Chip makers saw finished silicon wafers into separate chips. The wafer is stuck to tape, and the saw cuts along narrow streets between the chips under jets of water. We need a hub-type diamond dicing blade for these saws. It is a consumable: when the cutting edge is worn, the user throws the whole blade away and fits a new one.

Operators change blades by hand, some with a simple gripping tool, often with wet gloves. They must be able to hold the blade without touching its edge. The saw finds its cutting height by electrical contact, so the edge must conduct to the spindle.

The blade runs in deionised water, sometimes with carbon dioxide or a wetting agent, and in silicon slurry at 20 to 25 °C. It must wipe clean and hold no slurry.

The saw's mount is fixed. It has a plain 19.05 mm pilot, a flat flange face 48 mm across, and a nut with a flat face 30 mm across that closes on a thickness of 4 to 5 mm with 1,500 N.

| Item | Target or limit |
| --- | --- |
| Yearly volume | 200,000 |
| Outside diameter, set by the saw | 55.56 ± 0.1 mm |
| Room forward of the flange face | 6 mm |
| Cut depth | 0.25 mm: 0.20 wafer, 0.05 tape |
| Gap between hub and wafer at that depth, new blade | at least 0.1 mm |
| Kerf | at most 35 µm |
| Side run-out at the edge | at most 5 µm |
| Off-centre on the pilot, as mounted | at most 6 µm |
| Speed | 30,000 to 45,000 rpm; survive 60,000 |
| Spindle power | 1.8 kW at 30,000 rpm |
| Mass | at most 25 g |
| Grip | at least 2 mm wide, 4 mm inward of the edge |

**Design reasoning**

**What the cut and the spindle demand**

The blade has to be a foil where it cuts and a solid wheel where it is held. Three cases size it:

- Side load on a thin, unsupported edge.
- Spin: at 45,000 rpm the rim moves at π × 0.05557 × 750 = 131 m/s.
- Drive: 1.8 kW at 30,000 rpm is 1,800 / 3,142 = 0.57 N m.

**From a 25 µm edge inward**

1. *Edge thickness: 0.025 mm.* Grit standing about 2 µm proud on each flank makes a kerf of 29 µm. A 31 µm ring would be stiffer, but with the same grit it would already cut 35 µm and leave nothing for run-out. At 29 µm there are 6 µm in hand.

2. *Overhang: 0.46 mm.* The cut and the gap need 0.25 + 0.10 = 0.35 mm, so 0.11 mm is left for wear. An overhang of 0.6 mm would last longer, but would bend (0.6 / 0.46)³ = 2.2 times as far under the same side load. The chosen overhang is 18 times the thickness. If the bond yields at about 1,100 MPa, an estimate still to be tested, each millimetre of edge bears 1,100 × 0.025² / (6 × 0.46) = 0.25 N sideways.

3. *Abrasive: 2 to 6 µm synthetic diamond, 12.5% by volume, in nickel with 2% cobalt at 420 to 550 HV.* The grit must be fine, because even a 6 µm grain is a quarter of the ring's thickness. The nickel conducts, and wears back to release blunt grains. Each corner has an 8 µm bevel, leaving a 9 µm flat nose. The cut goes 50 µm into the tape, so the narrowed bottom of the kerf lies below the wafer.

4. *The ring is grown on the hub, not glued to it.* A separate foil would have to be handled loose, and an uneven glue line would tilt it. Most glues would also break the electrical path. Electroforming gives a metal-to-metal joint on a flat band from 50 to 54.65 mm diameter, an area of 382 mm². Full spindle torque puts only 570 / (382 × 26.2) = 0.06 MPa of shear on it.

**A hub that backs the foil and stays clear of the wafer**

5. *The ring sits on the rear face.* The hub then backs it up to the overhang, and the same face seats on the flange. The ring stands 0.025 mm behind that face. Its 50 mm bore clears the 48 mm flange by 1 mm all round, so the flange never seats on the ring.

6. *A thin rim and a bevel, not a straight-sided disc.* A 4.8 mm disc of full rim diameter, with the same bore, would weigh about 28 g, over the limit. It would also leave a slot 4.8 mm long and only 0.21 mm high above the wafer. The rim is therefore 0.15 mm thick. A narrow 25° facet and a 20° bevel rise from it to the neck and open the space to the water jets.

7. *Aluminium 7075-T6, left bare.* The hub's volume is about 7,210 mm³, so it weighs 7.21 × 2.81 = 20 g; steel would weigh about 56 g. Treated as a uniform disc, the hub sees about 71 MPa of hoop stress at the bore at 60,000 rpm, against a yield strength near 500 MPa. Bare metal keeps the electrical path. Aluminium also dissolves in caustic soda while nickel does not, which is how the overhang is freed.

**Holding it true without a key**

8. *Bore: 19.055 mm.* Nominal play on the pilot is 5 µm, so the blade sits at most 2.5 µm off centre. No bore may exceed 19.060 mm, which makes the worst case 5 µm. A 0.5 mm chamfer at each end leads the hub on and leaves 3.8 mm of bearing length.

9. *Friction drive.* Keys or drive pins would need pockets that hold slurry and can upset the balance. At a friction of 0.15 and a mean radius of 12.5 mm, the nut face alone passes 1,500 × 0.15 × 0.0125 = 2.8 N m, nearly five times the spindle torque.

10. *A flat front face for the nut, 4.8 mm from the rear face.* It is flat well past the 30 mm nut, which seats fully. A land recessed by 0.5 mm would stay clear of the bench, but the narrow groove between the nut and the recess wall would catch slurry until the nut was off and the land was wiped. The price is that a blade laid face down rests on its clamping surface, which must be wiped before the nut goes on.

11. *A flared lip as the grip.* A straight cylinder would leave wet gloves only friction to hold by. The flank widens from about 45.6 mm at the neck to 46.0 mm at the lip, so a grip has to open 0.2 mm a side before it slides off forwards. About 2.3 mm of straight flank is left between the 0.5 mm neck radius and the 0.2 mm lip chamfer.

**Making the hub and freeing the edge**

- **Hub:** turned from bar. Bore, front face, lip, neck and bevel are cut in one chucking, so that they share an axis. The open neck lets a pointed insert in. The second side is turned in soft jaws bored to the flare.
- **Seat and bore:** lapped and honed, because the run-out and centring limits are a few microns. Turning leaves 0.025 mm of stock on each.
- **Collar:** the rim is first left 56.4 mm across and 0.56 mm thick, so the ring can grow past its final diameter on solid metal.
- **Ring:** plated to 0.029 mm over a zincate layer. At 25 µm an hour this takes about 1.2 hours. For 200,000 a year, some 40 hubs must be in the bath throughout a 6,000-hour year, so they are masked and stacked on mandrels.
- **Edge:** ground true to the bore. The collar is turned back to a 0.05 mm skin, which is etched away with the seat, bore, front face and grip masked. Bevel, facet and rim carry 0.07 mm of stock for the etch. Electropolishing then takes 2 µm from each flank and bares the grit.

There are no bought parts.

**Order of work**

1. Turn both sides; lap the back and hone the bore.
2. Inspect and degrease.
3. Mask, zincate and plate the ring.
4. Grind the edge, turn back the collar, etch, electropolish and dress.
5. Measure the kerf, and the overhang at two opposite points.
6. Mark, wash, dry and case.

**Check against the brief**

- **Volume, 200,000:** to be tested. Bath capacity and yield decide it.
- **Outside diameter:** met, 55.57 mm, ground to ± 0.05 mm.
- **Room forward of the flange:** met, 4.8 mm.
- **Mount:** met. The nut closes on 4.8 mm, and the flange and nut faces both fit.
- **Cut depth and gap:** met. The gap is 0.21 mm nominally, and 0.15 mm at the smallest accepted overhang of 0.40 mm.
- **Kerf:** 29 µm by design; to be tested by cutting.
- **Side run-out:** to be tested. The seat is to be lapped flat within 3 µm and square within 2 µm. Flatness alone may take 3 of the 5 µm allowed, so the shares of the flange and of any curl in the freed ring must be worked out before release.
- **Off-centre:** to be tested. The largest bore allows 5 µm on a 19.050 mm pilot, which leaves 1 µm for wear of the pilot and for error in grinding the edge.
- **Speed:** to be tested. Hub stress is about a seventh of yield at 60,000 rpm. The edge is to be spin tested.
- **Spindle power:** met by friction, at 2.8 against 0.57 N m.
- **Mass:** met, about 20 g.
- **Grip:** met in size, 2.3 mm wide and 4.8 mm inward of the edge. Holding it by hand without touching the edge is not yet shown.
- **Electrical path:** metal throughout; to be tested on each batch.
- **Water and slurry:** met in shape. There are no blind holes, and the flat front face leaves no groove round the nut. Bare aluminium beside nickel in carbonated water is to be tested for corrosion.

**Trade-offs and open points**

- An overhang at the 0.40 mm limit has only 0.05 mm to wear before the gap falls to 0.1 mm.
- A fingertip is thicker than the 4.8 mm between lip and edge, so a careless grip can still reach over the bevel. This stays open: the grip must be tried with wet gloves, and if fingers reach the edge, the neck and lip must be made smaller, and the bevel shallower to keep the grip 2 mm wide. The case, which isn't in the model yet, is also to carry a warning to hold the blade by its lip, with fingertips clear of the bevel.
- At 45,000 rpm the bore opens by about 5 µm on the radius (40 MPa / 71,700 MPa × 9.5 mm). Clamping friction, not the pilot, then keeps the blade centred: 1,500 × 0.15 = 225 N, against 0.020 kg × 5 µm × (4,712 rad/s)² = about 2 N of unbalance.
- Everything depends on the bath carrying the grit evenly and on the etch clearing the overhang. If either fails, the blade does not cut, so both must first be proven on trial batches.

design.py (build123d, millimetres) builds the pieces and their assembly, and ends with product, the parts list, where each made piece names the folder of its shop programs. Its other words: bodies: what moves as one, the first standing still; order: each copy with the way it comes from, and how far; show: about six seconds of the product at work; stands: false if it is held, hung or bolted down; mounted: what a wall, door or bench holds; spins: how it spins; part_of: the larger machine; yearly: how many are made in a year; spec: the ratings, loads, sizes and flows of such a product.

FILE: design.py
from math import radians, tan

from build123d import *


# Cutting ring: nickel with diamond grit, electroformed on the hub's rear face, so that the two are one piece
BLADE_D = 55.57
BLADE_T = 0.025  # for a kerf of 0.029
EXPOSURE = 0.46  # overhang beyond the hub, 18 times the thickness
RING_BORE = 50  # the saw's flange seats on the hub inside it
NOSE = 0.008  # bevel dressed on both corners of the edge
GRIT_UM = (2, 6)  # synthetic diamond, for silicon
GRIT_PERCENT = 12.5  # of the ring's volume
BOND_HV = (420, 550)  # nickel with 2% cobalt

# Hub, with z = 0 on its rear face
BORE = 19.055  # slides on the standard 19.05 (3/4 inch) hub blade spindle
BORE_CHAMFER = 0.5
HUB_D = BLADE_D - 2 * EXPOSURE
HUB_T = 4.8  # the saw's nut closes on 4 to 5, and bears on the flat front face
RIM_T = 0.15  # backs the ring right up to its overhang
FACET_D = 53.2  # narrow band between rim and bevel
FACET_ANGLE = 25
BEVEL_ANGLE = 20
NECK_D = 45.5
LIP_D = 46  # flared grip for fingers or a changing tool
LIP_CHAMFER = 0.2
ROOT_R = 0.5  # in the neck

FACET_Z = RIM_T + (HUB_D - FACET_D) / 2 * tan(radians(FACET_ANGLE))
NECK_Z = FACET_Z + (FACET_D - NECK_D) / 2 * tan(radians(BEVEL_ANGLE))


def circle_at(part, d, z):
    """The round edge of that diameter and height."""
    circles = part.edges().filter_by(GeomType.CIRCLE)
    return min(circles, key=lambda e: abs(2 * e.radius - d) + abs(e.arc_center.Z - z))


def make_hub():
    with BuildPart() as hub:
        # Flat back, rim, bevel, neck and lip
        with BuildSketch(Plane.XZ):
            Polygon((0, 0), (HUB_D / 2, 0), (HUB_D / 2, RIM_T), (FACET_D / 2, FACET_Z),
                    (NECK_D / 2, NECK_Z), (LIP_D / 2, HUB_T), (0, HUB_T), align=None)
        revolve(axis=Axis.Z)
        Hole(BORE / 2)
        fillet(circle_at(hub, NECK_D, NECK_Z), ROOT_R)
        chamfer(circle_at(hub, LIP_D, HUB_T), LIP_CHAMFER)
        chamfer(circle_at(hub, BORE, HUB_T), BORE_CHAMFER)
        chamfer(circle_at(hub, BORE, 0), BORE_CHAMFER)  # lead-in for the spindle
        # Cutting ring, grown on the outer band of the back; it is all nickel and diamond, with no aluminium in the overhang
        with BuildSketch():
            Circle(BLADE_D / 2)
            Circle(RING_BORE / 2, mode=Mode.SUBTRACT)
        extrude(amount=-BLADE_T)
        chamfer([circle_at(hub, BLADE_D, z) for z in (0, -BLADE_T)], NOSE)
    return hub.part


if __name__ == "__main__":
    assembly = Compound(children=[
        Location((0, 0, BLADE_T)) * make_hub(),  # Hub-1
    ])

product = {
    "name": "Hub-type diamond dicing blade",
    "yearly": 200000,
    "part_of": "wafer dicing saw",
    "stands": False,
    "mounted": ["Hub-1"],
    "pieces": {
        # Hub and cutting ring in one: the material is the hub's, and the ring is its nickel-diamond plating
        "Hub": {"folder": "hub", "material": "aluminium 7075-T6", "finish": "polished aluminium"},
    },
    "bodies": {"blade": ["Hub-1"]},
    "spins": {"axis": [0, 0, 1], "at": [0, 0, 0]},
    "order": [{"put": ["Hub-1"]}],
    "show": [{"move": {"spin": 1440}, "seconds": 6, "steady": True}],
    "spec": {
        "size": [BLADE_D, BLADE_D, HUB_T + BLADE_T],
        "grams": 20,
        "rpm": 45000,
        "cutting_ring": {"of": "electroformed nickel with synthetic diamond", "grit_um": GRIT_UM, "volume_percent": GRIT_PERCENT, "hv": BOND_HV},
        "mates": [["Hub-1", "hub blade"]],
        "loads": [{"on": "Hub-1", "newtons": 1500, "way": [0, 0, -1], "at": [12.5, 0, BLADE_T + HUB_T]}],  # the nut's clamping force, at the mean radius of its face
        "wetted": ["Hub-1"],
        "meets": ["deionised water"],
    },
}
